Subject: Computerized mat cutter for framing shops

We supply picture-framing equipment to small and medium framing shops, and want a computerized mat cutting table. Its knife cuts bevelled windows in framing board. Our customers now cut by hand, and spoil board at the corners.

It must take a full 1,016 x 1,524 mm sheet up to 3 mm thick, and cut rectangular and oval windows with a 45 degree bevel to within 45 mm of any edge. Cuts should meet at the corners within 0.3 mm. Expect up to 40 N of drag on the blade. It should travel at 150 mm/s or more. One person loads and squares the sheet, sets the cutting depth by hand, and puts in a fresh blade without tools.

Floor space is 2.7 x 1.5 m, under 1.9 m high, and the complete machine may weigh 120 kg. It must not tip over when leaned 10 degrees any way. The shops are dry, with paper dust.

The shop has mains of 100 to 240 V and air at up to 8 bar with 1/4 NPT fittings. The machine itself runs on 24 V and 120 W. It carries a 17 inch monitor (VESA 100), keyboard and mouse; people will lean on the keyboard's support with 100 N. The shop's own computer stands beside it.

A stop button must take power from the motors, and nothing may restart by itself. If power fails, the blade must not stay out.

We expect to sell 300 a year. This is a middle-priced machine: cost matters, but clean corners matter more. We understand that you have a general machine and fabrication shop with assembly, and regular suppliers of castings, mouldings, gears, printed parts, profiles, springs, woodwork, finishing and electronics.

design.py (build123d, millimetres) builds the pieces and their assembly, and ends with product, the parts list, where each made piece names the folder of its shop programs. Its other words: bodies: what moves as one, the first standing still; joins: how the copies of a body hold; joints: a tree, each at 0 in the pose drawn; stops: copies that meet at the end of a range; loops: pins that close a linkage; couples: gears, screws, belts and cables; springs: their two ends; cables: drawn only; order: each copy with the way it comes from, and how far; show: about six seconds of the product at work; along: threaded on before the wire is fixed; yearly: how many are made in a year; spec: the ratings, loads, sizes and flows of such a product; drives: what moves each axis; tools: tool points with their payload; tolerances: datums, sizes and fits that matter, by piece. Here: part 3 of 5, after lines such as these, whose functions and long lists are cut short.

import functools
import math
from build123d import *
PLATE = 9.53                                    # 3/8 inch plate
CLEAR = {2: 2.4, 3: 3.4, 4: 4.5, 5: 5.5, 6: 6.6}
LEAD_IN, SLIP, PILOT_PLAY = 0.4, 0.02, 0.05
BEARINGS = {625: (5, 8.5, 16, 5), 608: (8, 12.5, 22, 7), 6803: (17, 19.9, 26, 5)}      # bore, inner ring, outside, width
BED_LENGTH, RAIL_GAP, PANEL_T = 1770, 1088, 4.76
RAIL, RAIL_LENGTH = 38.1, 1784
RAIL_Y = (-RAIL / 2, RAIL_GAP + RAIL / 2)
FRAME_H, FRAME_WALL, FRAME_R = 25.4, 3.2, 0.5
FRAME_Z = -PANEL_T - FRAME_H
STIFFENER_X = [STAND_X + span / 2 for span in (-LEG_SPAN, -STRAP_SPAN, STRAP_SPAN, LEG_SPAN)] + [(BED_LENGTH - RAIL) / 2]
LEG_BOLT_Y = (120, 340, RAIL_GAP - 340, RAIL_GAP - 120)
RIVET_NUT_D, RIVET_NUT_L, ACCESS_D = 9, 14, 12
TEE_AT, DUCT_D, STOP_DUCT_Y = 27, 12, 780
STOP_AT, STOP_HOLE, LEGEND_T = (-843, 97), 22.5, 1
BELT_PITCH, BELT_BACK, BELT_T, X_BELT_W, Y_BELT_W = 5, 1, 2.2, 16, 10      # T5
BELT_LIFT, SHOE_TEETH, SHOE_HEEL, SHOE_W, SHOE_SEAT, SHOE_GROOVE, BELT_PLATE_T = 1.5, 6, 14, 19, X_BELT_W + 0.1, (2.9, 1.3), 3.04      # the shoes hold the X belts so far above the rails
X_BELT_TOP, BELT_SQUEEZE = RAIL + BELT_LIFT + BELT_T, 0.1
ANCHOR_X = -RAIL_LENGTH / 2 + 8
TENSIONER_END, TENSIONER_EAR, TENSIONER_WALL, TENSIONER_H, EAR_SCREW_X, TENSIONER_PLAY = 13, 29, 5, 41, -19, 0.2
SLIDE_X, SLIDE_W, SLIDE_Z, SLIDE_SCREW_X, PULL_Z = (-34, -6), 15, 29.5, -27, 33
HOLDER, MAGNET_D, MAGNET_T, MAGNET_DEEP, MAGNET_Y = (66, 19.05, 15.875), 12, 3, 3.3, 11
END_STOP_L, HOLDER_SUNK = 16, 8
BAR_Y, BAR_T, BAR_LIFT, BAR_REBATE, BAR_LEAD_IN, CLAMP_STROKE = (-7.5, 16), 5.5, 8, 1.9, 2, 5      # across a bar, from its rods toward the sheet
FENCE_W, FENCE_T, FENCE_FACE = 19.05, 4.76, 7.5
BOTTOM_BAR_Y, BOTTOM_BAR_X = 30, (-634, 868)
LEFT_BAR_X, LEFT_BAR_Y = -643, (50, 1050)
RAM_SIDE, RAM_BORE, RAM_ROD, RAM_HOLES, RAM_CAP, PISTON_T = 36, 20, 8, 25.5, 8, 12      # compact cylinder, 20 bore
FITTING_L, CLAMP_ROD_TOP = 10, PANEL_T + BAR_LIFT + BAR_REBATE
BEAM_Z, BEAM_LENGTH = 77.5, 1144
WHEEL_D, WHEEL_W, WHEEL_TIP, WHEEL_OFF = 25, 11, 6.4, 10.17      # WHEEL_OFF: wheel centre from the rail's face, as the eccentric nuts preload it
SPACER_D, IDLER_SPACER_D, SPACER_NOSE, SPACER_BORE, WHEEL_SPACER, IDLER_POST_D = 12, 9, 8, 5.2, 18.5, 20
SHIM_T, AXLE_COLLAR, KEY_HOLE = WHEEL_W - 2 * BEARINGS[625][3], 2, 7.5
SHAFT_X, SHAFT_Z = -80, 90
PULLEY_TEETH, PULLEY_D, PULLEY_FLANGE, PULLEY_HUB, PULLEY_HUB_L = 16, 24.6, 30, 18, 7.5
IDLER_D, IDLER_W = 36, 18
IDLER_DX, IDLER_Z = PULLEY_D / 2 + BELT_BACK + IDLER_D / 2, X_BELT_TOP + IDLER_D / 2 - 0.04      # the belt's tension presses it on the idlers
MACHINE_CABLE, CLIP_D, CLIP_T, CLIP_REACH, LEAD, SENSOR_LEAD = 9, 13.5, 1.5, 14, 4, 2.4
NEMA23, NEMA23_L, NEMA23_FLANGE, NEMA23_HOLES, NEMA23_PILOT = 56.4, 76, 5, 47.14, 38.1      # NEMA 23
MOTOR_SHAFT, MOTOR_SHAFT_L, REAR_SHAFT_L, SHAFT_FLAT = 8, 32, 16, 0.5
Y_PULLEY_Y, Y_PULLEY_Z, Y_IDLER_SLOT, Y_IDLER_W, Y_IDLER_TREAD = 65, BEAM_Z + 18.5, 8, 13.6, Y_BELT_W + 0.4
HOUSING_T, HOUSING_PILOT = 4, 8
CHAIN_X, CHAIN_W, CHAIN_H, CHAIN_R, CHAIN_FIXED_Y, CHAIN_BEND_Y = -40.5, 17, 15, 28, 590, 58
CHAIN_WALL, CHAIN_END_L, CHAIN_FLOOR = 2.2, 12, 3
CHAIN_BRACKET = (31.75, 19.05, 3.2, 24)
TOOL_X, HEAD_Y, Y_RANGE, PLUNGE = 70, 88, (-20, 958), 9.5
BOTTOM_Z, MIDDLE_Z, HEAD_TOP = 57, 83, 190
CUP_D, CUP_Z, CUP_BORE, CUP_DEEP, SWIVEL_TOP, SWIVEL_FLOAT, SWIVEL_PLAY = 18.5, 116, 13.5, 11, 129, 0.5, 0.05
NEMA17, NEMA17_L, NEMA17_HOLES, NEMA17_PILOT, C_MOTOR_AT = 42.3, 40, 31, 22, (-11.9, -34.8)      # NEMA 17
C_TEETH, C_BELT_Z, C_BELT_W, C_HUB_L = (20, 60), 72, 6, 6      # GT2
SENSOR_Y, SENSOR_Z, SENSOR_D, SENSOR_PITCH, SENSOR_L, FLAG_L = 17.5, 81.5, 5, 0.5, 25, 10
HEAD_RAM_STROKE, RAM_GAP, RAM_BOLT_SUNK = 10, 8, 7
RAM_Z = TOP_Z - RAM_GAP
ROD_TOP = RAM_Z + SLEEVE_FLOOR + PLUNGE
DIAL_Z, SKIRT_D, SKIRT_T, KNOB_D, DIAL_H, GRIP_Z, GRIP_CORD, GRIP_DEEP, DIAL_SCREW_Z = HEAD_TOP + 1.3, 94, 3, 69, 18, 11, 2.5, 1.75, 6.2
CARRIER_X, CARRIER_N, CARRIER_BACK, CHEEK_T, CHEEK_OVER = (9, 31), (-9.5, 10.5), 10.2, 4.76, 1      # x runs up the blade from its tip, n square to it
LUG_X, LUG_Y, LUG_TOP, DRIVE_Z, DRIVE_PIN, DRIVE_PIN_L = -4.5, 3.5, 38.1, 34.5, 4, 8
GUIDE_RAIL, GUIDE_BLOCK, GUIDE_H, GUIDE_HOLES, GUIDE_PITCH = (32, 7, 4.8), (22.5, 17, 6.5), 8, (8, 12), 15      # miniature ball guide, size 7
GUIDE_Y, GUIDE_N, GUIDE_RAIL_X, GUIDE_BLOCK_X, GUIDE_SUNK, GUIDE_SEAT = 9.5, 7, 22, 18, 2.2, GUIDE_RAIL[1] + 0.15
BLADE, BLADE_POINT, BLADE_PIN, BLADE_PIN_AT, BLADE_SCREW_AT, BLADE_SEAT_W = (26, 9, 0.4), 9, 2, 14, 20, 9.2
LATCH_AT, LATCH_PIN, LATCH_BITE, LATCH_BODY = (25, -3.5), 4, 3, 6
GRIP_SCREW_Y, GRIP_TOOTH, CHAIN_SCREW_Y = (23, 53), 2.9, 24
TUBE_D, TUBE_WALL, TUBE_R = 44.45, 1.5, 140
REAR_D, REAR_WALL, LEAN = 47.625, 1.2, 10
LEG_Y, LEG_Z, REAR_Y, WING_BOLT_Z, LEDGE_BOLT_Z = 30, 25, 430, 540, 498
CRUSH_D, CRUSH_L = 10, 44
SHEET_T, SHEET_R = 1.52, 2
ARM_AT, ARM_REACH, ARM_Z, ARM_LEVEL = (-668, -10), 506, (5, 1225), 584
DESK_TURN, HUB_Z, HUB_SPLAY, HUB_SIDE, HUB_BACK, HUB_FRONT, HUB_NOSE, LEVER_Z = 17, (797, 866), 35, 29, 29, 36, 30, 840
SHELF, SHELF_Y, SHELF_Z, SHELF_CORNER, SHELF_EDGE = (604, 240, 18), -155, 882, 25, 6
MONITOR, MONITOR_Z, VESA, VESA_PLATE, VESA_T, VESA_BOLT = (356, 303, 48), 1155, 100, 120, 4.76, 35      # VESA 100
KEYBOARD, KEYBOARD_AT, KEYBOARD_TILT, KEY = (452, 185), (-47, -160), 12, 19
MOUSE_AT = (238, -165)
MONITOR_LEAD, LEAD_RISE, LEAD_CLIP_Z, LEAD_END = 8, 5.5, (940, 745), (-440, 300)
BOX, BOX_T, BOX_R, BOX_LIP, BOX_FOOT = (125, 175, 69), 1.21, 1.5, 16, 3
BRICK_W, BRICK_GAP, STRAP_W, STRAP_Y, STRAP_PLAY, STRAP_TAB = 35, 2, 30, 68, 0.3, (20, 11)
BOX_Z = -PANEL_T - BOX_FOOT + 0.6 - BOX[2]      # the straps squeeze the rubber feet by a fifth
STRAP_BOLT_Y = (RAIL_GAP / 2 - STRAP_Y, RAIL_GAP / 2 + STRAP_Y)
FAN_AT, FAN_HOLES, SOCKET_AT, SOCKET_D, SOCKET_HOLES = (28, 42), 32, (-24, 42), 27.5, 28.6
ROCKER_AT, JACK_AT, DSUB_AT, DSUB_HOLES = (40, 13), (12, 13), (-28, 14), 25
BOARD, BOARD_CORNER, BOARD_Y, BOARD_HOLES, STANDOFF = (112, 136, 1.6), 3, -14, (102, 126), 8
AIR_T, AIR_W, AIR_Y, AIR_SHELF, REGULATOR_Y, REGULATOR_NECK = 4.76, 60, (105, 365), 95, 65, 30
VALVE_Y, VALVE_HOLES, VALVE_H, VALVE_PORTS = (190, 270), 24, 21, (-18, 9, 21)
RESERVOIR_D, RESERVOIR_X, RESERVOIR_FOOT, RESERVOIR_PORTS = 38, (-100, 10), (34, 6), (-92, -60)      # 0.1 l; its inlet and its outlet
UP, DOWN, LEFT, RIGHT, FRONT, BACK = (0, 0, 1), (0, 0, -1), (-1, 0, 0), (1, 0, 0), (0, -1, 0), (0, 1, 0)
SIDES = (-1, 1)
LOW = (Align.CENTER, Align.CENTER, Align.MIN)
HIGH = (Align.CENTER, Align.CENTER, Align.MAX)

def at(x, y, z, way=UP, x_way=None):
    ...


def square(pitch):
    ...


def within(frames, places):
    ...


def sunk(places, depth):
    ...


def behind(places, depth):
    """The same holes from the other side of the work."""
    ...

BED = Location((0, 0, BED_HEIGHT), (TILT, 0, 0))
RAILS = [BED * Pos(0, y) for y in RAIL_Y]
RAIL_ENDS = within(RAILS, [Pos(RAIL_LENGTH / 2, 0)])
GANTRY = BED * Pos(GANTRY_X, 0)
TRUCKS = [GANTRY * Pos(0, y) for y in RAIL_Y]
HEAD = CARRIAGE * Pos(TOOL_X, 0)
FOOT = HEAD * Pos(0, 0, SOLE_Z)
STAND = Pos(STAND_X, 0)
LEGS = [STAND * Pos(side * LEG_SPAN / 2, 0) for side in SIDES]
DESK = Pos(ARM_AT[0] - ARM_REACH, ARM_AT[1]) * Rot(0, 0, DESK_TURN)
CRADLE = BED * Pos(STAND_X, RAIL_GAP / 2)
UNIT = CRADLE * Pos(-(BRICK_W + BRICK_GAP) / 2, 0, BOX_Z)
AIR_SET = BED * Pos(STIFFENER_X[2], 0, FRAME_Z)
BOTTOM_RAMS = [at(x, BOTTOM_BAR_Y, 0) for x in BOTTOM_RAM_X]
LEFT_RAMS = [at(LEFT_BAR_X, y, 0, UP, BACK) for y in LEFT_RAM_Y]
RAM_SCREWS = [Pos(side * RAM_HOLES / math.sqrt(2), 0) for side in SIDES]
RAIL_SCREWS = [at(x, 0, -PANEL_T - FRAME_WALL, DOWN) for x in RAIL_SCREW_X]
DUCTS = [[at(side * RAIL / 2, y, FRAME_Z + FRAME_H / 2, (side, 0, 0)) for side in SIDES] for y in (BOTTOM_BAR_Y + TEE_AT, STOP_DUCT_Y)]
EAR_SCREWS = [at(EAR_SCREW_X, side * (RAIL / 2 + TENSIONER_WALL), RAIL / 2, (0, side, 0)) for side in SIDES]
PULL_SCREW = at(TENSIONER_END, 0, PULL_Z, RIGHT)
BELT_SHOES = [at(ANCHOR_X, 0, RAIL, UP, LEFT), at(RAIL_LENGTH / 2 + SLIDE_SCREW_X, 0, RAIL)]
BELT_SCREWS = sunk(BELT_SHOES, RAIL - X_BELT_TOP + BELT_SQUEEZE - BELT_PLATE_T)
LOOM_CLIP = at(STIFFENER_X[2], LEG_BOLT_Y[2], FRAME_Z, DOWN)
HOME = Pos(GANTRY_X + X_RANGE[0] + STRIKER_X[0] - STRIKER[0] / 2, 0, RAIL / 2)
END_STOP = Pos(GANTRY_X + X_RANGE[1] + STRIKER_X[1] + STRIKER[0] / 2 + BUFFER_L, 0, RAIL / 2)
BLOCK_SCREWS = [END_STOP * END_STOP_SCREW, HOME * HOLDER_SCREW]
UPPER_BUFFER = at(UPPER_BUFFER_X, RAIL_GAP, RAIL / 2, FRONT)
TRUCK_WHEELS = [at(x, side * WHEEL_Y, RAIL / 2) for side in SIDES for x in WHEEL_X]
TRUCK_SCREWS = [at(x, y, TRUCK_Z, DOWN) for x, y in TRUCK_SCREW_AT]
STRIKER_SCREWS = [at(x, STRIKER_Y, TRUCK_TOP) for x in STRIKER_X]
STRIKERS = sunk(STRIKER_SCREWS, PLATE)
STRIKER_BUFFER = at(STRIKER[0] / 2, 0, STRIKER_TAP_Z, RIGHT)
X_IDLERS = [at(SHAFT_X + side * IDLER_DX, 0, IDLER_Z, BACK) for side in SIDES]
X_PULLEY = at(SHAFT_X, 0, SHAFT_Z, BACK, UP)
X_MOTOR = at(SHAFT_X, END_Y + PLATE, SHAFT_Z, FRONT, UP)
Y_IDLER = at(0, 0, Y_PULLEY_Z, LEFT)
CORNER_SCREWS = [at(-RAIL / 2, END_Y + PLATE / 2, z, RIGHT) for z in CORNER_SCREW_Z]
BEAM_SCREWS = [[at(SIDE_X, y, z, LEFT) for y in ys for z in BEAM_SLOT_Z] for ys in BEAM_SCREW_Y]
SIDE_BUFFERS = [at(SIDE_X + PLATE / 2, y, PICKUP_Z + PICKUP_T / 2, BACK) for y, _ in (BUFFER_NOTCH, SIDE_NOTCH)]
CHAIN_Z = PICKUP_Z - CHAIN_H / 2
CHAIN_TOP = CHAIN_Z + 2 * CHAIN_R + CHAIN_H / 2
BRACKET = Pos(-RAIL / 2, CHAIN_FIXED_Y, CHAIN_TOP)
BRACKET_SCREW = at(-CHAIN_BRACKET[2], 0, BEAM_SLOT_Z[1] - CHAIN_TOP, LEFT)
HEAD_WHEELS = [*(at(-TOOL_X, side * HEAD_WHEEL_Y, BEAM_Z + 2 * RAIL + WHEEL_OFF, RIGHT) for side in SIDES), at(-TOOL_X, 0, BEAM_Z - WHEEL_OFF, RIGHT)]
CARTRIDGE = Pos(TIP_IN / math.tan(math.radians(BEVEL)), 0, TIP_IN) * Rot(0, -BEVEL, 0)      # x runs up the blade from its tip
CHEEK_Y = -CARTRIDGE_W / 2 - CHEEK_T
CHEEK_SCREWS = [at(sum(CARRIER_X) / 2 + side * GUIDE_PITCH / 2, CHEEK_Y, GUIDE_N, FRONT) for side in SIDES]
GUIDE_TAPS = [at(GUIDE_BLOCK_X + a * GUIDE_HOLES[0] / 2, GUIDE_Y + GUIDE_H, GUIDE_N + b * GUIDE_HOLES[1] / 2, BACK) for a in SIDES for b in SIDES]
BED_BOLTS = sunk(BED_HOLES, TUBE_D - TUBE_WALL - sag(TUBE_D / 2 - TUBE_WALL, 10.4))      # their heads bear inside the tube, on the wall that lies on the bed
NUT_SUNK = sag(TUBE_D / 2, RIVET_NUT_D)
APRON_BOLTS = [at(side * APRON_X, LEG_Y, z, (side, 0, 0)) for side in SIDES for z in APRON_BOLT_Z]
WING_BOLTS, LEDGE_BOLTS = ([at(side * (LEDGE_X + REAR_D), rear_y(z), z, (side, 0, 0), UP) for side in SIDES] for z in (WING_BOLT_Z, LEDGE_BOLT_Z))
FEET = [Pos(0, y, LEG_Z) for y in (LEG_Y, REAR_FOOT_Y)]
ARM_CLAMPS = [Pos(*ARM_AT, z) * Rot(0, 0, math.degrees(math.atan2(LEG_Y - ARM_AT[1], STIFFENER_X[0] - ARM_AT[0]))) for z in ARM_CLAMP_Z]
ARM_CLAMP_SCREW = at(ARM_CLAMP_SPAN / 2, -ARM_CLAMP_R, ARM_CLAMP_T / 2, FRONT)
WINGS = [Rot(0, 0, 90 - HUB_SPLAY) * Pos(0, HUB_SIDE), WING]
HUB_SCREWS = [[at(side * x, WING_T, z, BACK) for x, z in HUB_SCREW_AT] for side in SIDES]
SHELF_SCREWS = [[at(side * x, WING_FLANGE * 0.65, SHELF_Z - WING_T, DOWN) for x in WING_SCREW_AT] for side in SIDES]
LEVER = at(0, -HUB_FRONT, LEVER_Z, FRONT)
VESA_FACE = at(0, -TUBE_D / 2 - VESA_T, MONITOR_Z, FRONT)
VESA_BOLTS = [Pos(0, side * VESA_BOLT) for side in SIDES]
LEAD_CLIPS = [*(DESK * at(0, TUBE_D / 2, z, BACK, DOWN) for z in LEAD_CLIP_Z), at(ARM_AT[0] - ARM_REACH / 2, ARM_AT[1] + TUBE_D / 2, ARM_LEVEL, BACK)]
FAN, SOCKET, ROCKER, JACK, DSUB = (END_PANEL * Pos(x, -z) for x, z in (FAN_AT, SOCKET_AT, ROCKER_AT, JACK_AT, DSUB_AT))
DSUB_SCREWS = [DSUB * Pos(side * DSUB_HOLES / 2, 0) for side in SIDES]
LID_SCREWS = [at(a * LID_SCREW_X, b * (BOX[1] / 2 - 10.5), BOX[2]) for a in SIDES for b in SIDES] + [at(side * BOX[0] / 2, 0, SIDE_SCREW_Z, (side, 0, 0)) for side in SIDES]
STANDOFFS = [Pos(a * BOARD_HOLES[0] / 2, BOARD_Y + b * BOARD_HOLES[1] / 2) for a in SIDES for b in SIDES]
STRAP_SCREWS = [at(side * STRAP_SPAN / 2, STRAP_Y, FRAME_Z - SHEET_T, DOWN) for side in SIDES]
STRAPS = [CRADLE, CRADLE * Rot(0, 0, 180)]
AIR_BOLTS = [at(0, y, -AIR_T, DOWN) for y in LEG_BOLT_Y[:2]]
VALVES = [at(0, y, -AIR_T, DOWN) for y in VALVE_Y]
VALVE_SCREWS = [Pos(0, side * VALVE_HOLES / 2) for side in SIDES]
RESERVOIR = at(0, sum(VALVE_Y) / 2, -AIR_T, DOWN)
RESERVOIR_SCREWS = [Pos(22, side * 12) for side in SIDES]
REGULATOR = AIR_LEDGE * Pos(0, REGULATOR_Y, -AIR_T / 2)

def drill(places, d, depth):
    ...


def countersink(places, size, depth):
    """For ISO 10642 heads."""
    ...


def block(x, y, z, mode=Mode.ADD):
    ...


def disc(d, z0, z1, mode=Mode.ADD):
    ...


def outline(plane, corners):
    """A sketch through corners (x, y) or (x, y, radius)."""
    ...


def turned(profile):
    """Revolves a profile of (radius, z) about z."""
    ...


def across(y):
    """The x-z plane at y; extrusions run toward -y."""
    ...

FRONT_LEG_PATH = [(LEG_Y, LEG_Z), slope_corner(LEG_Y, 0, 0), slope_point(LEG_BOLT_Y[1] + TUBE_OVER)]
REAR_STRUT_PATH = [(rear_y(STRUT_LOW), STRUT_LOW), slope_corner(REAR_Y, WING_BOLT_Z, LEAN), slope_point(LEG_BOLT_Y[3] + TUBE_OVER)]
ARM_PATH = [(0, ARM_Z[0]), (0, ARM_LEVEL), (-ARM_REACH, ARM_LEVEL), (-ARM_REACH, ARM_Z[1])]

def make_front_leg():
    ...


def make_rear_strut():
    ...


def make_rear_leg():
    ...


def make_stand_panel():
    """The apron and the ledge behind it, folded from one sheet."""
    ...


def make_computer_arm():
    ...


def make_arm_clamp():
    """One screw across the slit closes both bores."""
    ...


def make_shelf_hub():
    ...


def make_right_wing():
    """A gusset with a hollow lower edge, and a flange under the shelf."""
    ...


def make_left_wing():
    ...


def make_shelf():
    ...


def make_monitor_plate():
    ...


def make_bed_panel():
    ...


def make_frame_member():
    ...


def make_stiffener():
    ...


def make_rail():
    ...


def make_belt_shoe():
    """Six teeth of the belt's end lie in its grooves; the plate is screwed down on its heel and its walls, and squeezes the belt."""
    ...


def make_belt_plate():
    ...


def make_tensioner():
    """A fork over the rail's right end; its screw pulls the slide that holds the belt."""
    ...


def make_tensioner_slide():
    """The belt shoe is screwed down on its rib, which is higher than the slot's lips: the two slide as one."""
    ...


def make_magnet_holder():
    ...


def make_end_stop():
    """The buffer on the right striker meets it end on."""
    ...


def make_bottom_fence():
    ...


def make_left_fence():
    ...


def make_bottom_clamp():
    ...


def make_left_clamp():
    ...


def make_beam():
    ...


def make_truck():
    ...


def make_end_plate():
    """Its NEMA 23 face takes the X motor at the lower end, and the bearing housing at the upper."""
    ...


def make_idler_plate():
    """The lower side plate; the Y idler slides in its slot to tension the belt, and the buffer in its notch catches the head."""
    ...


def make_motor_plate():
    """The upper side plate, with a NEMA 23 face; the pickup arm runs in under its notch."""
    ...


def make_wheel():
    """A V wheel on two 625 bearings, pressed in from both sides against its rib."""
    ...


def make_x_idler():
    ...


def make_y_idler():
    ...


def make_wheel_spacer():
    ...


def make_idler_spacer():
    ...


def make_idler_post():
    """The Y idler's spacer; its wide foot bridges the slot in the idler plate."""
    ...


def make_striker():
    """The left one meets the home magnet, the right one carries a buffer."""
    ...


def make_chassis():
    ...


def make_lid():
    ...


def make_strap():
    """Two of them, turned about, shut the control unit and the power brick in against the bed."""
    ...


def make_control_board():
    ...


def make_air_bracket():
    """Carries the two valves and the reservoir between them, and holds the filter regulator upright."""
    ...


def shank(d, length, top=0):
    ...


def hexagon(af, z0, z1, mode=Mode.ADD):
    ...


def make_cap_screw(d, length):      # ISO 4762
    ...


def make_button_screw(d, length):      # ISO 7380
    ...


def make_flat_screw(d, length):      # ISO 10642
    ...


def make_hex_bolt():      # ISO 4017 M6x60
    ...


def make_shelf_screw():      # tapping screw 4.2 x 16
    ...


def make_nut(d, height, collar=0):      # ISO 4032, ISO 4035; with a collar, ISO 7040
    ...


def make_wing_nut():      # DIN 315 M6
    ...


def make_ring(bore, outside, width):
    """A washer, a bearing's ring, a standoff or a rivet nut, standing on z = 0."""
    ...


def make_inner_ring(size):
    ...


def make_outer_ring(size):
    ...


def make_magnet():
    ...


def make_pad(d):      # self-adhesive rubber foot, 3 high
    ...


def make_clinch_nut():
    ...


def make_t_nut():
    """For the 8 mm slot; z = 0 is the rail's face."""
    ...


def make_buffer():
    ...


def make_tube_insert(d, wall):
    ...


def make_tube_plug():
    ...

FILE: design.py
def make_levelling_foot():
    with BuildPart() as foot:
        turned([(0, -LEG_Z), (14.5, -LEG_Z), (14.5, 6 - LEG_Z, 3), (5, 11 - LEG_Z), (5, 20), (0, 20)])
    return foot.part


def make_clamp_lever():
    reach = HUB_FRONT - TUBE_D / 2
    with BuildPart() as lever:
        turned([*shank(8, reach, 3), (7, 3), (9, 12), (9, 28, 3), (0, 28)])
        extrude(outline(Plane.XY.offset(18), [(0, 5), (0, -5), (70, -4, 3), (70, 4, 3)]), 9)
    return lever.part


def make_monitor():
    w, h, deep = MONITOR
    with BuildPart() as monitor:
        with BuildSketch(Plane.XY.offset(deep - 22)):
            RectangleRounded(w, h, 3)
        extrude(amount=22)
        with BuildSketch(Plane.XY.offset(deep - 22)):
            RectangleRounded(w - 40, h - 40, 30)
        extrude(amount=22 - deep, taper=40)
        block((11 - w / 2, w / 2 - 11), (18 - h / 2, h / 2 - 13), (deep - 3, deep), Mode.SUBTRACT)
        block((4.5 - w / 2, w / 2 - 4.5), (11.5 - h / 2, h / 2 - 6.5), (deep - 4, deep - 2), Mode.SUBTRACT)
        with Locations(*((w / 2 - 30 - 12 * k, 8 - h / 2, deep) for k in range(5))):
            Box(8, 3, 2)
        drill(behind(square(VESA), 0), 4, 10)
    return monitor.part


def make_screen():
    w, h, deep = MONITOR
    with BuildPart() as screen:
        block((6 - w / 2, w / 2 - 6), (13 - h / 2, h / 2 - 8), (deep - 4, deep - 2))
    return screen.part


def make_keyboard():
    w, deep = KEYBOARD
    main = [[1] * 13 + [2], [1.5] + [1] * 12 + [1.5], [1.75] + [1] * 11 + [2.25], [2.25] + [1] * 10 + [2.75], [1.25] * 3 + [6.25] + [1.25] * 4]
    keys = [(sum(row[:k]) + size / 2, 4 - line, size, 1) for line, row in enumerate(main) for k, size in enumerate(row)]
    keys += [(x + 0.5, 5.4, 1, 0.8) for x in (0, 2, 3, 4, 5, 6.5, 7.5, 8.5, 9.5, 11, 12, 13, 14, 15.3, 16.3, 17.3)]
    keys += [(15.8 + k, line, 1, 1) for k in range(3) for line in (0, 3, 4)] + [(16.8, 1, 1, 1)]
    keys += [(19.1 + k, line, 1, 1) for k in range(3) for line in range(1, 5)] + [(19.6, 0, 2, 1), (21.1, 0, 1, 1), (22.1, 0.5, 1, 2), (22.1, 2.5, 1, 2), (22.1, 4, 1, 1)]
    deck = Plane(Pos(0, 0, 34) * Rot(KEYBOARD_TILT, 0, 0))
    with BuildPart() as keyboard:
        with BuildSketch(deck):
            RectangleRounded(w, deep, 42)
        extrude(amount=-13)
        fillet(keyboard.edges().filter_by(lambda edge: edge.length > 14), 5)
        with BuildSketch(deck):
            for size in {key[2:] for key in keys}:
                with Locations(*(((x - 11.3) * KEY, (y - 2.9) * KEY) for x, y, *shape in keys if tuple(shape) == size)):
                    Rectangle(size[0] * KEY - 4, size[1] * KEY - 4)
        extrude(amount=7)
        for side in SIDES:
            block((side * 165, side * 200), (-72, -58), (0, 12))
            block((side * 165, side * 200), (55, 63), (0, 37))
    return keyboard.part


def make_mouse():
    with BuildPart() as mouse:
        for y, w, h in ((-52, 30, 14), (-40, 50, 27), (-15, 57, 34), (15, 53, 30), (42, 54, 21), (52, 40, 14)):
            with BuildSketch(across(y)):
                with BuildLine():
                    Polyline((-w / 2, 0.7 * h), (-0.43 * w, 0), (0.43 * w, 0), (w / 2, 0.7 * h))
                    ThreePointArc((w / 2, 0.7 * h), (0, h), (-w / 2, 0.7 * h))
                make_face()
        loft()
        with Locations(at(0, 28, 19, RIGHT)):
            Cylinder(10, 6)
    return mouse.part


def make_stop_collar():      # 22 mm panel operator
    with BuildPart() as collar:
        turned([(0, -18), (11, -18), (11, LEGEND_T), (15, LEGEND_T), (15, 11, 2), (8, 11), (8, 5), (0, 5)])
    return collar.part


def make_stop_button():
    with BuildPart() as button:
        turned([(0, 5), (8, 5), (8, 16), (18, 17), (18, 25, 4), (0, 28)])
    return button.part


def make_stop_contact():
    with BuildPart() as contact:
        block((-15, 15), (-20, 20), (-45, 0))
        drill([Pos()], 22, 16)
    return contact.part


def ram_body(stroke, through):
    """A compact cylinder hanging from z = 0."""
    length = 2 * RAM_CAP + PISTON_T + stroke
    with BuildSketch() as section:
        RectangleRounded(RAM_SIDE, RAM_SIDE, 4)
    extrude(section.sketch, -length)
    disc(RAM_BORE, RAM_CAP - length, -RAM_CAP, Mode.SUBTRACT)
    drill([Pos()], RAM_ROD + 0.06, length if through else RAM_CAP)
    drill(square(RAM_HOLES), *((CLEAR[5], length) if through else (6, 10)))
    if through:
        drill(behind(square(RAM_HOLES), length), 9, RAM_BOLT_SUNK)


def fittings(places, d=9, length=FITTING_L):
    with Locations(*places):
        Cylinder(d / 2, length, align=LOW)


def make_clamp_cylinder():
    """Air pulls its rod in, a spring lifts it; the line runs on through its tee."""
    reach = TEE_AT * math.sqrt(2)
    with BuildPart() as cylinder:
        ram_body(CLAMP_STROKE, False)
        fittings([at(0, RAM_SIDE / 2, -FRAME_H / 2, BACK)], 7, reach - RAM_SIDE / 2)
        fittings([Pos(0, reach, -FRAME_H / 2) * Rot(0, 0, -45) * at(-FITTING_L, 0, 0, RIGHT)], 9, 2 * FITTING_L)
        drill([Pos(0, reach, -FRAME_H / 2) * Rot(0, 0, -45) * at(side * FITTING_L, 0, 0, (side, 0, 0)) for side in SIDES], LEAD, 8)
    return cylinder.part


def make_clamp_rod():
    with BuildPart() as rod:
        disc(RAM_BORE - 0.06, -RAM_CAP - PISTON_T, -RAM_CAP)
        disc(RAM_ROD, -RAM_CAP, CLAMP_ROD_TOP)
        drill([Pos(0, 0, CLAMP_ROD_TOP)], 5, 10)
    return rod.part


def make_line_plug():
    with BuildPart() as plug:
        turned([(0, -8), (LEAD / 2 - 0.4, -8), (LEAD / 2, -7), (LEAD / 2, 0), (3, 0), (3, 12, 1), (0, 12)])
    return plug.part


PLUNGE_PORT_Z = (-RAM_CAP, -RAM_CAP - PISTON_T - HEAD_RAM_STROKE)
ROD_ENDS = [at(0, 0, ROD_TOP - RAM_Z), at(0, 0, SWIVEL_TOP - RAM_Z, DOWN)]


def make_plunge_cylinder():
    with BuildPart() as cylinder:
        ram_body(HEAD_RAM_STROKE, True)
        fittings([at(0, RAM_SIDE / 2, z, BACK) for z in PLUNGE_PORT_Z])
    return cylinder.part


def make_plunge_rod():
    with BuildPart() as rod:
        disc(RAM_BORE - 0.06, -RAM_CAP - PISTON_T, -RAM_CAP)
        disc(RAM_ROD, SWIVEL_TOP - RAM_Z, ROD_TOP - RAM_Z)
        drill(ROD_ENDS, 5, 11)
    return rod.part


def make_guide_rail():      # size 7, tapped M3 from below
    length, width, height = GUIDE_RAIL
    with BuildPart() as rail:
        block((GUIDE_RAIL_X - length / 2, GUIDE_RAIL_X + length / 2), (GUIDE_Y, GUIDE_Y + height), (GUIDE_N - width / 2, GUIDE_N + width / 2))
        drill(sunk(CHEEK_SCREWS, GUIDE_Y - CHEEK_Y), 3, height)
    return rail.part


def make_guide_block():
    (length, width, height), gap = GUIDE_BLOCK, GUIDE_RAIL[1] / 2 + SLIP
    x = (GUIDE_BLOCK_X - length / 2, GUIDE_BLOCK_X + length / 2)
    with BuildPart() as runner:
        block(x, (GUIDE_Y + GUIDE_H - height, GUIDE_Y + GUIDE_H), (GUIDE_N - width / 2, GUIDE_N + width / 2))
        block(x, (GUIDE_Y, GUIDE_Y + GUIDE_RAIL[2] + SLIP), (GUIDE_N - gap, GUIDE_N + gap), Mode.SUBTRACT)
        drill(GUIDE_TAPS, 2, 2.8)
    return runner.part


def make_drive_screw():      # shoulder screw
    r, top = DRIVE_PIN / 2, DRIVE_PIN_L + 3
    with BuildPart() as screw:
        turned([*shank(3, 5), (r, 0), (r, DRIVE_PIN_L), (3, DRIVE_PIN_L), (3, top), (0, top)])
        hexagon(2, top - 2, top, Mode.SUBTRACT)
    return screw.part


def make_home_sensor():
    with BuildPart() as sensor:
        turned([(0, 0), (SENSOR_D / 2 - 0.3, 0), (SENSOR_D / 2, 0.3), (SENSOR_D / 2, SENSOR_L - 4), (2.1, SENSOR_L - 4), (2.1, SENSOR_L), (0, SENSOR_L)])
    return sensor.part


def make_sensor_nut():
    with BuildPart() as nut:
        hexagon(7, 0, 2.5)
        disc(SENSOR_D, 0, 2.5, Mode.SUBTRACT)
    return nut.part


@functools.cache
def make_motor(side, length, holes, pilot, shaft):
    """A stepper's stator with its face on z = 0 and a socket at its back; size 23 has ears, size 17 tapped holes."""
    with BuildPart() as motor:
        with BuildSketch():
            Rectangle(side, side)
            chamfer(vertices(), 2 if side == NEMA23 else 4.6)
        extrude(amount=-length)
        disc(pilot, 0, 1.6)
        if side == NEMA23:
            with Locations(*within([Pos(0, 0, -NEMA23_FLANGE)], square(side))):
                Box(19, 19, length, align=HIGH, mode=Mode.SUBTRACT)
        drill(square(holes), *((5, NEMA23_FLANGE) if side == NEMA23 else (3, 5.5)))
        block((side / 2, side / 2 + 6), (-8, 8), (-length, 10 - length))
        disc(0.6 * side + 0.4, 10 - length - 0.2, -9.8, Mode.SUBTRACT)
        disc(shaft + 0.06, -length, 2, Mode.SUBTRACT)
    return motor.part


@functools.cache
def make_rotor(side, length, shaft, front, rear=0):
    with BuildPart() as rotor:
        disc(shaft, -length - rear, front)
        disc(0.6 * side, 10 - length, -10)
        block((shaft / 2 - SHAFT_FLAT, shaft), (-shaft, shaft), (4, front), Mode.SUBTRACT)
        if rear:
            block((shaft / 2 - SHAFT_FLAT, shaft), (-shaft, shaft), (-length - rear, -length - 2), Mode.SUBTRACT)
    return rotor.part


@functools.cache
def make_pulley(teeth, d, belt, flange, hub, hub_length, bore, screw):
    """A flanged toothed pulley about its belt's middle, with its hub toward +z and a set screw on +x."""
    half, pitch = belt / 2 + 0.5, math.pi * d / teeth
    with BuildPart() as pulley:
        with BuildSketch():
            Circle(d / 2)
            with PolarLocations(d / 2, teeth):
                Rectangle(0.6 * pitch, 0.5 * pitch, mode=Mode.SUBTRACT)
        extrude(amount=half, both=True)
        disc(flange, -half - 1, -half)
        disc(flange, half, half + 1)
        disc(hub, half + 1, half + 1 + hub_length)
        disc(bore, -half - 1, half + 1 + hub_length, Mode.SUBTRACT)
        drill([pulley_screw(belt, hub_length, hub / 2)], screw, hub / 2)
    return pulley.part


def pulley_screw(belt, hub_length, radius):
    return at(radius, 0, belt / 2 + 1.5 + hub_length / 2, RIGHT)


def belt_teeth(start, end, base, way):
    """The corners of a row of T5 teeth on a belt's inside."""
    count, high = int(abs(end - start) // BELT_PITCH), way * (BELT_T - BELT_BACK)
    step = math.copysign(1, end - start)
    return [(start + step * (k * BELT_PITCH + run), base + rise) for k in range(count) for run, rise in ((0, 0), (0.45, high), (2.2, high), (2.65, 0))]


def make_x_belt():
    """The run along the rail, teeth down, from shoe to shoe."""
    x0, x1, base = ANCHOR_X + SHOE_HEEL / 2, RAIL_LENGTH / 2 + SLIDE_SCREW_X - SHOE_HEEL / 2, X_BELT_TOP - BELT_BACK
    first = x0 + (BELT_PITCH - 2.65) / 2
    with BuildPart() as belt:
        with BuildSketch(across(X_BELT_W / 2)):
            Polygon(*belt_teeth(first, x1 + BELT_PITCH / 2, base, -1), (x1 - 0.5, base), (x1 - 0.5, X_BELT_TOP), (first, X_BELT_TOP), align=None)
        extrude(amount=X_BELT_W)
    return belt.part

def make_x_belt_loop():
    """The part of the same belt that the idlers lift over the pulley; it travels with the truck, and its teeth are left off"""
    inner, outer = PULLEY_D / 2, PULLEY_D / 2 + BELT_BACK
    with BuildPart() as loop:
        with BuildSketch(Plane.XZ):
            with Locations((0, SHAFT_Z)):
                Circle(outer)
            with Locations((0, (SHAFT_Z + IDLER_Z) / 2)):
                Rectangle(2 * outer, SHAFT_Z - IDLER_Z)
                Rectangle(2 * inner, SHAFT_Z - IDLER_Z, mode=Mode.SUBTRACT)
            with Locations((0, SHAFT_Z)):
                Circle(inner, mode=Mode.SUBTRACT)
        extrude(amount=X_BELT_W / 2, both=True)
        for side in SIDES:
            with BuildSketch(Plane.XZ):
                with Locations((side * IDLER_DX, IDLER_Z)):
                    Circle(IDLER_D / 2 + BELT_BACK)
                    Circle(IDLER_D / 2, mode=Mode.SUBTRACT)
                with Locations((0, IDLER_Z)):
                    Rectangle(2 * IDLER_DX - 6, IDLER_D / 2 - 0.05, align=(Align.CENTER, Align.MAX), mode=Mode.INTERSECT)
            extrude(amount=X_BELT_W / 2, both=True)
    return loop.part


def make_y_belt():
    """An open length whose ends meet in the belt clamp and travel with it; drawn as a ring that stands still, with teeth on its upper strand only"""
    y0, y1, r = RAIL_Y[0], RAIL_Y[1] + Y_PULLEY_Y, PULLEY_D / 2
    with BuildPart() as belt:
        with BuildSketch(Plane((-Y_BELT_W / 2, 0, Y_PULLEY_Z), BACK, RIGHT)):
            with Locations(((y0 + y1) / 2, 0)):
                SlotCenterToCenter(y1 - y0, 2 * (r + BELT_BACK))
            with Locations((y0, 0), (y1, 0)):
                Circle(r, mode=Mode.SUBTRACT)
            Polygon((y0, -r), (y1, -r), (y1, r), *belt_teeth(y1 - 8, y0 + 8, r, -1), (y0, r), align=None, mode=Mode.SUBTRACT)
        extrude(amount=Y_BELT_W)
    return belt.part


C_PULLEY_D = [teeth * 2 / math.pi - 0.51 for teeth in C_TEETH]


def make_c_belt():
    """GT2, 158 long; its teeth are left off"""
    span, (small, large) = math.hypot(*C_MOTOR_AT), (d / 2 for d in C_PULLEY_D)
    sine = (large - small) / span
    cosine = math.sqrt(1 - sine ** 2)
    with BuildPart() as belt:
        with BuildSketch():
            for back, mode in ((0.65, Mode.ADD), (0, Mode.SUBTRACT)):
                a, b = ((large + back) * sine, (large + back) * cosine), (span + (small + back) * sine, (small + back) * cosine)
                with BuildLine():
                    Line(a, b)
                    ThreePointArc(b, (span + small + back, 0), (b[0], -b[1]))
                    Line((b[0], -b[1]), (a[0], -a[1]))
                    ThreePointArc((a[0], -a[1]), (-large - back, 0), a)
                make_face(mode=mode)
        extrude(amount=C_BELT_W / 2, both=True)
    return belt.part


def make_cable_chain():
    """10 x 10 inside; it rolls along with the head, but is drawn as one stiff band with the openings of its links along the upper run"""
    low, high, moving, fixed, wall = CHAIN_Z, CHAIN_Z + 2 * CHAIN_R, HEAD_Y + CHAIN_SCREW_Y - CHAIN_END_L / 2 + Y_RANGE[0] - 1, CHAIN_FIXED_Y + CHAIN_END_L / 2, CHAIN_WALL
    with BuildPart() as chain:
        with BuildLine(Plane.YZ) as path:
            Line((fixed, high), (CHAIN_BEND_Y, high))
            ThreePointArc((CHAIN_BEND_Y, high), (CHAIN_BEND_Y - CHAIN_R, low + CHAIN_R), (CHAIN_BEND_Y, low))
            Line((CHAIN_BEND_Y, low), (moving, low))
        with BuildSketch(Plane((0, fixed, high), RIGHT, FRONT)):
            Rectangle(CHAIN_W, CHAIN_H)
            Rectangle(CHAIN_W - 3 * wall, CHAIN_H - 2 * wall, mode=Mode.SUBTRACT)
        sweep(path=path.wire())
        with Locations(*((0, y, high + side * CHAIN_H / 2) for y in range(CHAIN_BEND_Y + 12, CHAIN_FIXED_Y - 15, 20) for side in SIDES)):
            Box(CHAIN_W - 3 * wall, 10, 3 * wall, mode=Mode.SUBTRACT)
        for side in SIDES:      # the last link lies between the cheeks of the end bracket
            block((side * (CHAIN_W / 2 - 1.4), side * CHAIN_W), (CHAIN_BEND_Y, moving), (low - CHAIN_H, low + CHAIN_H), Mode.SUBTRACT)
        block((1.5 * wall - CHAIN_W / 2, CHAIN_W / 2 - 1.5 * wall), (fixed - CHAIN_END_L, fixed), (high - CHAIN_H, high), Mode.SUBTRACT)
        countersink([at(0, CHAIN_FIXED_Y, CHAIN_TOP - wall, DOWN)], 3, wall)
    return chain.part


def make_chain_end():
    """The chain's moving end bracket, hanging from its screw."""
    w, half = CHAIN_W / 2, CHAIN_END_L / 2
    with BuildPart() as end:
        block((-w, w), (Y_RANGE[0] - half - 5, half), (-CHAIN_H, 0))
        block((1.2 - w, w - 1.2), (-2 * CHAIN_W, -half), (-CHAIN_H, 0), Mode.SUBTRACT)
        block((1.5 * CHAIN_WALL - w, w - 1.5 * CHAIN_WALL), (-half, half), (-CHAIN_H, -CHAIN_FLOOR), Mode.SUBTRACT)
        countersink([at(0, 0, -CHAIN_FLOOR, DOWN)], 3, CHAIN_FLOOR)
    return end.part


@functools.cache
def make_cable_clip(screw):
    """Holds the machine cable and both air tubes."""
    with BuildPart() as clip:
        block((-6, 6), (-CLIP_REACH, screw + 1), (0, CLIP_T))
        with Locations(at(0, -CLIP_REACH, CLIP_D / 2 + CLIP_T + 0.1, RIGHT)):
            Cylinder(CLIP_D / 2 + CLIP_T, 12)
            Cylinder(CLIP_D / 2, 12, mode=Mode.SUBTRACT)
        drill([Pos(0, 0, CLIP_T)], CLEAR[screw], CLIP_T)
    return clip.part


@functools.cache
def make_grommet(hole, wall):
    r = hole / 2
    with BuildPart() as grommet:
        turned([(r - 2, 1.5), (r + 1, 1.5, 1), (r + 1, 0), (r, 0), (r, -wall), (r + 1, -wall), (r, -wall - 1.5), (r - 2, -wall - 1.5)])
    return grommet.part


def make_lead_clip():
    """Sticks to the back of the arm; the lead runs along x."""
    with BuildPart() as clip:
        block((-8, 8), (-7, 7), (-2, LEAD_RISE + 3.2))
        drill([at(8, 0, -TUBE_D / 2, RIGHT)], TUBE_D, 16)
        drill([at(8, 0, LEAD_RISE, RIGHT)], MONITOR_LEAD + 0.4, 16)
    return clip.part


def make_beam_clip():
    """Sticks to the side of the beam; the lead runs along x."""
    with BuildPart() as clip:
        block((-8, 8), (-5, 5), (0, LEAD_RISE + 1.6))
        drill([at(8, 0, LEAD_RISE, RIGHT)], LEAD + 0.4, 16)
    return clip.part


def make_monitor_plug():
    with BuildPart() as plug:
        extrude(outline(Plane.XY, [(0, -6), (14, -6), (24, -17, 4), (45, -17, 2), (45, 17, 2), (24, 17, 4), (14, 6), (0, 6)]), 15)
        block((45, 51), (-8.5, 8.5), (3.5, 11.5))
    return plug.part


def make_grip_ring():      # O-ring
    with BuildPart() as ring:
        Torus(KNOB_D / 2 - GRIP_DEEP + GRIP_CORD / 2, GRIP_CORD / 2)
    return ring.part


def make_blade():
    (length, w, t), bevel = BLADE, 1.5
    with BuildPart() as blade:
        for z, back in ((0, 0), (t, bevel)):      # both edges of the point are ground
            with BuildSketch(Plane.XY.offset(z)):
                Polygon((2 * back, 0), (BLADE_POINT + 2 * back, -w / 2), (length, -w / 2), (length, w / 2), (BLADE_POINT + 2 * back, w / 2), align=None)
        loft(ruled=True)
        drill([Pos(BLADE_SCREW_AT, 0, t)], 3.1, t)
        drill([Pos(BLADE_PIN_AT, 0, t)], BLADE_PIN + 0.05, t)
    return blade.part


def make_release_body():
    with BuildPart() as body:
        turned([(LATCH_PIN / 2 + 0.02, 0.3 - CHEEK_T), (3, 0.3 - CHEEK_T), (3, 0), (4, 0), (4, LATCH_BODY), (LATCH_PIN / 2 + 0.02, LATCH_BODY)])
    return body.part


def make_release_lever():
    with BuildPart() as lever:
        turned([(0, -CHEEK_T - LATCH_BITE), (1.2, -CHEEK_T - LATCH_BITE), (LATCH_PIN / 2, 0.8 - CHEEK_T - LATCH_BITE), (LATCH_PIN / 2, LATCH_BODY), (3.5, LATCH_BODY), (3.5, LATCH_BODY + 4), (0, LATCH_BODY + 4)])
        with Locations(at(0, 0, LATCH_BODY + 2, RIGHT)):
            Cylinder(1.5, 12, align=LOW)
        with Locations((13, 0, LATCH_BODY + 2)):
            Sphere(3.5)
    return lever.part


def make_power_brick():
    with BuildPart() as brick:
        Box(BRICK_W, BOX[1], BOX[2], align=LOW)
        fillet(brick.edges(), 3)
        extrude(outline(across(17 - BOX[1] / 2), [(-8, 38), (4, 38), (8, 42), (8, 58), (4, 62), (-8, 62)]), 17, mode=Mode.SUBTRACT)      # IEC 60320 C14 inlet
    return brick.part


def make_power_plug():
    with BuildPart() as plug:
        turned([(0, -7), (2.8, -7), (2.8, 2), (5, 2), (5, 20), (3, 32), (0, 32)])
    return plug.part


def make_fan():
    with BuildPart() as fan:
        with BuildSketch():
            RectangleRounded(40, 40, 3)
            Circle(19, mode=Mode.SUBTRACT)
            Circle(10)
            with PolarLocations(14.5, 7):
                Rectangle(11, 2.5, rotation=25)
        extrude(amount=-10)
        drill(square(FAN_HOLES), CLEAR[3], 10)
    return fan.part


def make_fan_guard():
    with BuildPart() as guard:
        with BuildSketch():
            for r in (19, 13, 7):
                Circle(r)
                Circle(r - 1.5, mode=Mode.SUBTRACT)
            for turn in (45, -45):
                Rectangle(FAN_HOLES * math.sqrt(2), 1.5, rotation=turn)
            with Locations(*square(FAN_HOLES)):
                Circle(3.4)
                Circle(CLEAR[3] / 2, mode=Mode.SUBTRACT)
        extrude(amount=1.5)
    return guard.part


def make_machine_socket():      # round 24-way receptacle, shell 17
    with BuildPart() as socket:
        with BuildSketch():
            RectangleRounded(36, 36, 3)
        extrude(amount=2.4)
        disc(SOCKET_D - 0.5, -14, 16)
        drill([Pos(0, 0, 16)], 22, 12)
        block((-1, 1), (9, 11.5), (4, 16))
        drill(sunk(square(SOCKET_HOLES), -2.4), CLEAR[3], 2.4)
    return socket.part


def make_machine_plug():
    with BuildPart() as plug:
        turned([(0, 16), (SOCKET_D / 2 - 0.25, 16), (SOCKET_D / 2 - 0.25, 6), (17, 6), (17, 24), (14, 24), (14, 38), (8, 50), (8, 58), (0, 58)])
    return plug.part


def make_rocker_switch():
    with BuildPart() as switch:
        block((-9.5, 9.5), (-6.35, 6.35), (-11, 0))
        block((-3.9, 3.9), (-2.4, 2.4), (-17, -11))
        block((-10.5, 10.5), (-7.5, 7.5), (0, 2))
        extrude(outline(Plane.XZ, [(-8, 2), (8, 2), (8, 5), (0, 3), (-8, 3)]), 5, both=True)
    return switch.part


def make_power_jack():
    with BuildPart() as jack:
        turned([(0, -13), (3.25, -13), (3.25, -8), (4, -8), (4, 0), (5, 0), (5, 2), (2.8, 2), (2.8, -7), (0, -7)])
    return jack.part


def make_data_socket():      # D-sub 9
    with BuildPart() as socket:
        block((-15.4, 15.4), (-6.25, 6.25), (-5, 0))
        with BuildSketch(Plane.XY.offset(-9)):
            Trapezoid(17, 8.4, 80)
            fillet(vertices(), 2)
        extrude(amount=15)
        drill([Pos(side * DSUB_HOLES / 2, 0) for side in SIDES], 3, 5)
    return socket.part


@functools.cache
def make_valve():
    """An inlet and two outlets on its back, the solenoid on +x."""
    with BuildPart() as valve:
        block((-27, 27), (-17, 17), (0, VALVE_H))
        block((27, 55), (-11, 11), (1, VALVE_H + 1))
        fittings([Pos(x, 0, VALVE_H) for x in VALVE_PORTS])
        drill(sunk(VALVE_SCREWS, -VALVE_H), CLEAR[3], VALVE_H)
    return valve.part


def make_air_reservoir():
    """It lies on its foot, with inlet and outlet on its back and the tap on -x."""
    (x0, x1), (width, height), middle = RESERVOIR_X, RESERVOIR_FOOT, RESERVOIR_D / 2
    with BuildPart() as reservoir:
        with Locations(at(x0, 0, middle, RIGHT)):
            Cylinder(middle, x1 - x0, align=LOW)
        block((-AIR_W / 2, AIR_W / 2), (-width / 2, width / 2), (0, height))
        fittings([Pos(x, 0, RESERVOIR_D - 2) for x in RESERVOIR_PORTS], 9, FITTING_L + 2)
        fittings([at(x0, 0, middle, LEFT)], 10, 16)
        block((x0 - 12, x0 - 6), (-3, 14), (middle + 3, middle + 8))
        drill(sunk(RESERVOIR_SCREWS, -height), CLEAR[4], height)
    return reservoir.part


def make_regulator():
    """It hangs by its neck; the inlet on -x is 1/4 NPT."""
    with BuildPart() as regulator:
        block((-22, 22), (-20, 20), (-42, 0))
        turned([(0, -130), (4, -130), (4, -118), (17, -112, 8), (17, -42), (0, -42)])
        turned([(0, 0), (REGULATOR_NECK / 2, 0), (REGULATOR_NECK / 2, 12), (13, 12), (13, 36, 3), (0, 36)])
        fittings([at(0, 20, -22, BACK)], 28, 8)
        fittings([at(22, 0, -22, RIGHT)], 14)
        drill([at(-22, 0, -22, LEFT)], 13.72, 12)
    return regulator.part


# ---- Assembly
def copies(places, piece):
    return [place * piece for place in places]


def tube_end(plane, path):
    """The last end of a bent tube, with z out of it."""
    a, b = (plane.from_local_coords(point) for point in path[-2:])
    return Plane(b, z_dir=b - a).location


LOWER, UPPER = TRUCKS
RAMS = within([BED], BOTTOM_RAMS + LEFT_RAMS)
RAM_BODIES = within(RAMS, [Pos(0, 0, -PANEL_T) * Rot(0, 0, 45)])
WHEELS = within(TRUCKS, TRUCK_WHEELS) + within([HEAD], HEAD_WHEELS)
IDLERS = within(TRUCKS, X_IDLERS) + [LOWER * Y_IDLER]
ROLLER_BEARINGS = sunk(WHEELS, -SHIM_T / 2) + sunk(IDLERS, BEARINGS[625][3] / 2) + sunk(WHEELS, WHEEL_W / 2)
ROLLER_SCREWS = behind(WHEELS, WHEEL_W / 2 + AXLE_COLLAR) + behind(IDLERS, BEARINGS[625][3] / 2)
X_PULLEYS = within(TRUCKS, [X_PULLEY])
C_PULLEYS = [HEAD * Pos(*C_MOTOR_AT, C_BELT_Z), HEAD * at(0, 0, C_BELT_Z, UP, BACK)]
QUILL_BEARINGS = [HEAD * Pos(0, 0, BOTTOM_Z + PLATE - BEARINGS[6803][3]), HEAD * Pos(0, 0, MIDDLE_Z)]
SWIVEL = HEAD * Pos(0, 0, SWIVEL_TOP - BEARINGS[625][3])
SWIVEL_CENTRE = SWIVEL * Pos(0, 0, BEARINGS[625][3] / 2)
SHAFT_BEARING = UPPER * X_MOTOR * Pos(0, 0, HOUSING_PILOT - BEARINGS[608][3])
DIAL = HEAD * Pos(0, 0, DIAL_Z)
KNIFE = FOOT * CARTRIDGE
STOP = BED * Pos(*STOP_AT)
FLAT_R = MOTOR_SHAFT / 2 - SHAFT_FLAT
RAIL_NUTS = [*sunk(within(RAILS, RAIL_SCREWS), PANEL_T + FRAME_WALL), *within(RAILS, BELT_SHOES[:1]), *within([BED], [UPPER_BUFFER, *sunk(BLOCK_SCREWS, HOLDER[1])])]
BEAM_BOLTS = [truck * screw for truck, screws in zip(TRUCKS, BEAM_SCREWS) for screw in screws]
SOCKET_SCREWS = within([UNIT * SOCKET * Pos(0, 0, 2.4)], square(SOCKET_HOLES))
FAN_SCREWS = within([UNIT * FAN * Pos(0, 0, 1.5)], square(FAN_HOLES))
ARM = Pos(*ARM_AT)
BRICK = CRADLE * Pos((BOX[0] + BRICK_GAP) / 2, 0, BOX_Z)
FRAME_NUT_Y = {0: LEG_BOLT_Y, 1: STRAP_BOLT_Y, 2: LEG_BOLT_Y[:3] + STRAP_BOLT_Y, 3: LEG_BOLT_Y}      # by stiffener
TUBE_NUTS = behind(within([STAND], APRON_BOLTS), SHEET_T + NUT_SUNK) + behind(within([DESK * VESA_FACE], VESA_BOLTS), VESA_T + NUT_SUNK)

if __name__ == "__main__":
    assembly = Compound(children=[
        STAND * make_stand_panel(),  # Stand panel-1
        *copies(LEGS, make_front_leg()),  # Front leg
        *copies(LEGS, make_rear_leg()),  # Rear leg
        *copies(LEGS, make_rear_strut()),  # Rear strut
        *copies(within(LEGS, FEET[:1]), make_tube_insert(TUBE_D, TUBE_WALL)),  # Front insert
        *copies(within(LEGS, FEET[1:]), make_tube_insert(REAR_D, REAR_WALL)),  # Rear insert
        *copies(within(LEGS, FEET), make_levelling_foot()),  # Levelling foot
        *copies([*within(LEGS, [tube_end(Plane.YZ, FRONT_LEG_PATH), tube_end(Plane.YZ, REAR_STRUT_PATH)]), ARM * tube_end(Plane.XZ, ARM_PATH)], make_tube_plug()),  # Tube plug
        *copies(within([STAND], APRON_BOLTS), make_button_screw(6, 16)),  # Apron bolt
        *copies(TUBE_NUTS, make_ring(6, RIVET_NUT_D, RIVET_NUT_L)),  # Tube rivet nut
        *copies(within([STAND], sunk(WING_BOLTS + LEDGE_BOLTS, (REAR_D + CRUSH_L) / 2)), make_ring(6.4, CRUSH_D, CRUSH_L)),  # Crush sleeve
        *copies(within([STAND], LEDGE_BOLTS), make_button_screw(6, 60)),  # Ledge bolt
        *copies(within([STAND], behind(LEDGE_BOLTS, SHEET_T + REAR_D)), make_nut(6, 5.2, 1.8)),  # Stand nut
        *copies(within([STAND], WING_BOLTS), make_hex_bolt()),  # Wing bolt
        *copies(within([STAND], behind(WING_BOLTS, REAR_D)), make_wing_nut()),  # Wing nut
        *copies(within(LEGS, BED_BOLTS), make_button_screw(6, 16)),  # Bed bolt

        ARM * make_computer_arm(),  # Computer arm-1
        *copies(ARM_CLAMPS, make_arm_clamp()),  # Arm clamp
        *copies(sunk(within(ARM_CLAMPS, [ARM_CLAMP_SCREW]), 7), make_cap_screw(6, 45)),  # Arm clamp screw
        DESK * make_shelf_hub(),  # Shelf hub-1
        DESK * LEVER * Rot(0, 0, -50) * make_clamp_lever(),  # Clamp lever-1
        DESK * WINGS[0] * make_left_wing(),  # Left wing-1
        DESK * WINGS[1] * make_right_wing(),  # Right wing-1
        *copies([DESK * wing * screw for wing, screws in zip(WINGS, HUB_SCREWS) for screw in screws], make_button_screw(6, 12)),  # Hub screw
        DESK * make_shelf(),  # Shelf-1
        *copies([DESK * wing * screw for wing, screws in zip(WINGS, SHELF_SCREWS) for screw in screws], make_shelf_screw()),  # Shelf screw
        DESK * VESA_FACE * make_monitor_plate(),  # Monitor plate-1
        *copies(within([DESK * VESA_FACE], VESA_BOLTS), make_flat_screw(6, 12)),  # Monitor bolt
        DESK * VESA_FACE * make_monitor(),  # Monitor-1
        DESK * VESA_FACE * make_screen(),  # Screen-1
        *copies(within([DESK * VESA_FACE], behind(square(VESA), VESA_T)), make_button_screw(4, 12)),  # Monitor screw
        *copies(LEAD_CLIPS, make_lead_clip()),  # Lead clip
        Pos(*LEAD_END) * make_monitor_plug(),  # Monitor plug-1
        DESK * Pos(*KEYBOARD_AT, SHELF_Z + SHELF[2]) * make_keyboard(),  # Keyboard-1
        DESK * Pos(*MOUSE_AT, SHELF_Z + SHELF[2]) * make_mouse(),  # Mouse-1

        BED * make_bed_panel(),  # Bed panel-1
        *copies(RAILS, make_frame_member()),  # Frame member
        *copies([BED * Pos(x, 0) for x in STIFFENER_X], make_stiffener()),  # Stiffener
        *copies([BED * Pos(STIFFENER_X[k], y, FRAME_Z) for k, ys in FRAME_NUT_Y.items() for y in ys], make_ring(6, RIVET_NUT_D, RIVET_NUT_L)),  # Rivet nut
        *copies([BED * Pos(STIFFENER_X[k], 0) * wall for duct, passed in zip(DUCTS, ((0, 1, 3), (0, 1))) for k in passed for wall in duct], make_grommet(DUCT_D, FRAME_WALL)),  # Duct grommet
        *copies(RAILS, make_rail()),  # Rail
        *copies(RAIL_NUTS, make_t_nut()),  # Rail nut
        *copies(within(RAILS, RAIL_SCREWS), make_button_screw(5, 16)),  # Rail screw
        *copies(RAILS, make_x_belt()),  # X belt
        *copies(within(RAILS, BELT_SHOES), make_belt_shoe()),  # Belt shoe
        *copies(within(RAILS, BELT_SCREWS), make_belt_plate()),  # Belt plate
        *copies(within(RAILS, BELT_SCREWS), make_button_screw(5, 16)),  # Belt screw
        *copies(RAIL_ENDS, make_tensioner()),  # Tensioner
        *copies(RAIL_ENDS, make_tensioner_slide()),  # Tensioner slide
        *copies(sunk(within(RAIL_ENDS, EAR_SCREWS), TENSIONER_WALL), make_t_nut()),  # Tensioner nut
        *copies(within(RAIL_ENDS, EAR_SCREWS), make_button_screw(5, 16)),  # Tensioner screw
        *copies(within(RAIL_ENDS, [PULL_SCREW]), make_cap_screw(4, 25)),  # Pull screw
        BED * HOME * make_magnet_holder(),  # Magnet holder-1
        BED * HOME * at(-MAGNET_DEEP, MAGNET_Y, 0, RIGHT) * make_magnet(),  # Home magnet-1
        BED * END_STOP * make_end_stop(),  # End stop-1
        *copies(within([BED], sunk(BLOCK_SCREWS, HOLDER_SUNK)), make_cap_screw(5, 20)),  # Holder screw
        BED * UPPER_BUFFER * make_buffer(),  # Rail buffer-1
        STOP * make_ring(STOP_HOLE, 58, LEGEND_T),  # Stop legend-1
        STOP * make_stop_collar(),  # Stop collar-1
        STOP * make_stop_button(),  # Stop button-1
        STOP * Pos(0, 0, -PANEL_T) * make_stop_contact(),  # Stop contact-1
        *copies(RAM_BODIES, make_clamp_cylinder()),  # Clamp cylinder
        *copies(RAM_BODIES, make_clamp_rod()),  # Clamp rod
        BED * Pos(0, BOTTOM_BAR_Y) * make_bottom_fence(),  # Bottom fence-1
        BED * at(LEFT_BAR_X, 0, 0, UP, BACK) * make_left_fence(),  # Left fence-1
        *copies(within(sunk(RAMS, -FENCE_T), RAM_SCREWS), make_flat_screw(6, 16)),  # Cylinder screw
        *copies(within([RAMS[3], RAMS[6]], [at(FITTING_L - TEE_AT, TEE_AT, FRAME_Z + FRAME_H / 2, RIGHT)]), make_line_plug()),  # Line plug
        BED * Pos(0, BOTTOM_BAR_Y) * make_bottom_clamp(),  # Bottom clamp-1
        BED * at(LEFT_BAR_X, 0, 0, UP, BACK) * make_left_clamp(),  # Left clamp-1
        *copies(sunk(RAMS, -BAR_LIFT - BAR_T), make_flat_screw(5, 12)),  # Bar screw, thread lock

        UNIT * make_chassis(),  # Chassis-1
        UNIT * make_lid(),  # Lid-1
        *copies(within([UNIT], behind(LID_SCREWS, 2 * BOX_T)), make_clinch_nut()),  # Clinch nut
        *copies(within([UNIT], LID_SCREWS), make_button_screw(3, 6)),  # Lid screw
        *copies(within([UNIT * at(0, 0, BOX[2], DOWN)], square(100)) + [BRICK * at(0, side * STRAP_Y, BOX[2], DOWN) for side in SIDES], make_pad(10)),  # Unit foot
        *copies(within([UNIT], STANDOFFS), make_ring(3, 4.2, STANDOFF)),  # Standoff
        UNIT * Pos(0, BOARD_Y, STANDOFF) * make_control_board(),  # Control board-1
        *copies(within([UNIT], sunk(STANDOFFS, -STANDOFF - BOARD[2])), make_button_screw(3, 6)),  # Board screw
        UNIT * FAN * Pos(0, 0, -BOX_T) * make_fan(),  # Fan-1
        UNIT * FAN * make_fan_guard(),  # Fan guard-1
        *copies(FAN_SCREWS, make_button_screw(3, 16)),  # Fan screw
        UNIT * SOCKET * make_machine_socket(),  # Machine socket-1
        UNIT * SOCKET * make_machine_plug(),  # Machine plug-1
        UNIT * DSUB * Pos(0, 0, -BOX_T) * make_data_socket(),  # Data socket-1
        *copies(SOCKET_SCREWS, make_button_screw(3, 8)),  # Socket screw
        *copies(within([UNIT], DSUB_SCREWS), make_button_screw(3, 6)),  # Data socket screw
        *copies(behind(FAN_SCREWS, 11.5 + BOX_T) + behind(SOCKET_SCREWS, 2.4 + BOX_T), make_nut(3, 2.4)),  # Unit nut
        UNIT * ROCKER * make_rocker_switch(),  # Power switch-1
        UNIT * JACK * make_power_jack(),  # Power jack-1
        UNIT * JACK * at(0, 0, -BOX_T, DOWN) * make_nut(8, 4),  # Jack nut-1
        BRICK * make_power_brick(),  # Power brick-1
        UNIT * JACK * make_power_plug(),  # Power plug-1
        *copies(STRAPS, make_strap()),  # Strap
        *copies(within(STRAPS, STRAP_SCREWS), make_button_screw(6, 16)),  # Strap screw
        AIR_SET * make_air_bracket(),  # Air bracket-1
        *copies(within([AIR_SET], AIR_BOLTS), make_button_screw(6, 16)),  # Air bolt
        AIR_SET * VALVES[0] * make_valve(),  # Clamp valve-1
        AIR_SET * VALVES[1] * make_valve(),  # Plunge valve-1
        *copies(sunk(within(within([AIR_SET], VALVES), VALVE_SCREWS), -VALVE_H), make_cap_screw(3, 25)),  # Valve screw
        AIR_SET * RESERVOIR * make_air_reservoir(),  # Air reservoir-1
        *copies(sunk(within([AIR_SET * RESERVOIR], RESERVOIR_SCREWS), -RESERVOIR_FOOT[1]), make_button_screw(4, 10)),  # Reservoir screw
        AIR_SET * REGULATOR * make_regulator(),  # Filter regulator-1
        AIR_SET * REGULATOR * Pos(0, 0, AIR_T) * make_ring(REGULATOR_NECK, 38, 6),  # Regulator nut-1
        BED * LOOM_CLIP * Rot(0, 0, 90) * make_cable_clip(6),  # Loom clip-1
        BED * LOOM_CLIP * Pos(0, 0, CLIP_T) * make_button_screw(6, 12),  # Loom clip screw-1

        *copies(TRUCKS, make_truck()),  # Truck
        *copies(TRUCKS, make_end_plate()),  # End plate
        LOWER * make_idler_plate(),  # Idler plate-1
        UPPER * make_motor_plate(),  # Motor plate-1
        *copies(within(TRUCKS, CORNER_SCREWS), make_flat_screw(4, 20)),  # Corner screw
        *copies(within(TRUCKS, TRUCK_SCREWS), make_flat_screw(4, 20)),  # Truck screw
        *copies(within([LOWER], STRIKERS), make_striker()),  # Striker
        *copies(within([LOWER], STRIKER_SCREWS), make_flat_screw(4, 20)),  # Striker screw, thread lock
        *copies(within([LOWER], [SIDE_BUFFERS[0], STRIKERS[1] * STRIKER_BUFFER]), make_buffer()),  # Gantry buffer
        UPPER * SIDE_BUFFERS[1] * make_pad(8),  # Head buffer-1
        GANTRY * Pos(0, 0, BEAM_Z) * make_beam(),  # Beam-1
        *copies(sunk(BEAM_BOLTS, PLATE) + sunk([GANTRY * BRACKET * BRACKET_SCREW], CHAIN_BRACKET[2]), make_t_nut()),  # Beam nut
        *copies(BEAM_BOLTS, make_flat_screw(5, 20)),  # Beam screw
        *copies(WHEELS, make_wheel()),  # Wheel
        *copies(IDLERS[:4], make_x_idler()),  # X idler
        IDLERS[4] * make_y_idler(),  # Y idler-1
        *copies(ROLLER_BEARINGS, make_inner_ring(625)),  # Wheel bearing inner
        *copies(ROLLER_BEARINGS, make_outer_ring(625)),  # Wheel bearing outer
        *copies(sunk(WHEELS, SHIM_T / 2), make_ring(5.1, SPACER_NOSE, SHIM_T)),  # Wheel shim

        *copies(sunk(WHEELS, WHEEL_W / 2 + AXLE_COLLAR), make_ring(5.1, SPACER_NOSE, AXLE_COLLAR)),  # Axle collar
        *copies(sunk(WHEELS, -WHEEL_W / 2), make_wheel_spacer()),  # Wheel spacer
        *copies(sunk(IDLERS[:4], -BEARINGS[625][3] / 2), make_idler_spacer()),  # Idler spacer
        IDLERS[4] * Pos(0, 0, BEARINGS[625][3] / 2) * make_idler_post(),  # Idler post-1
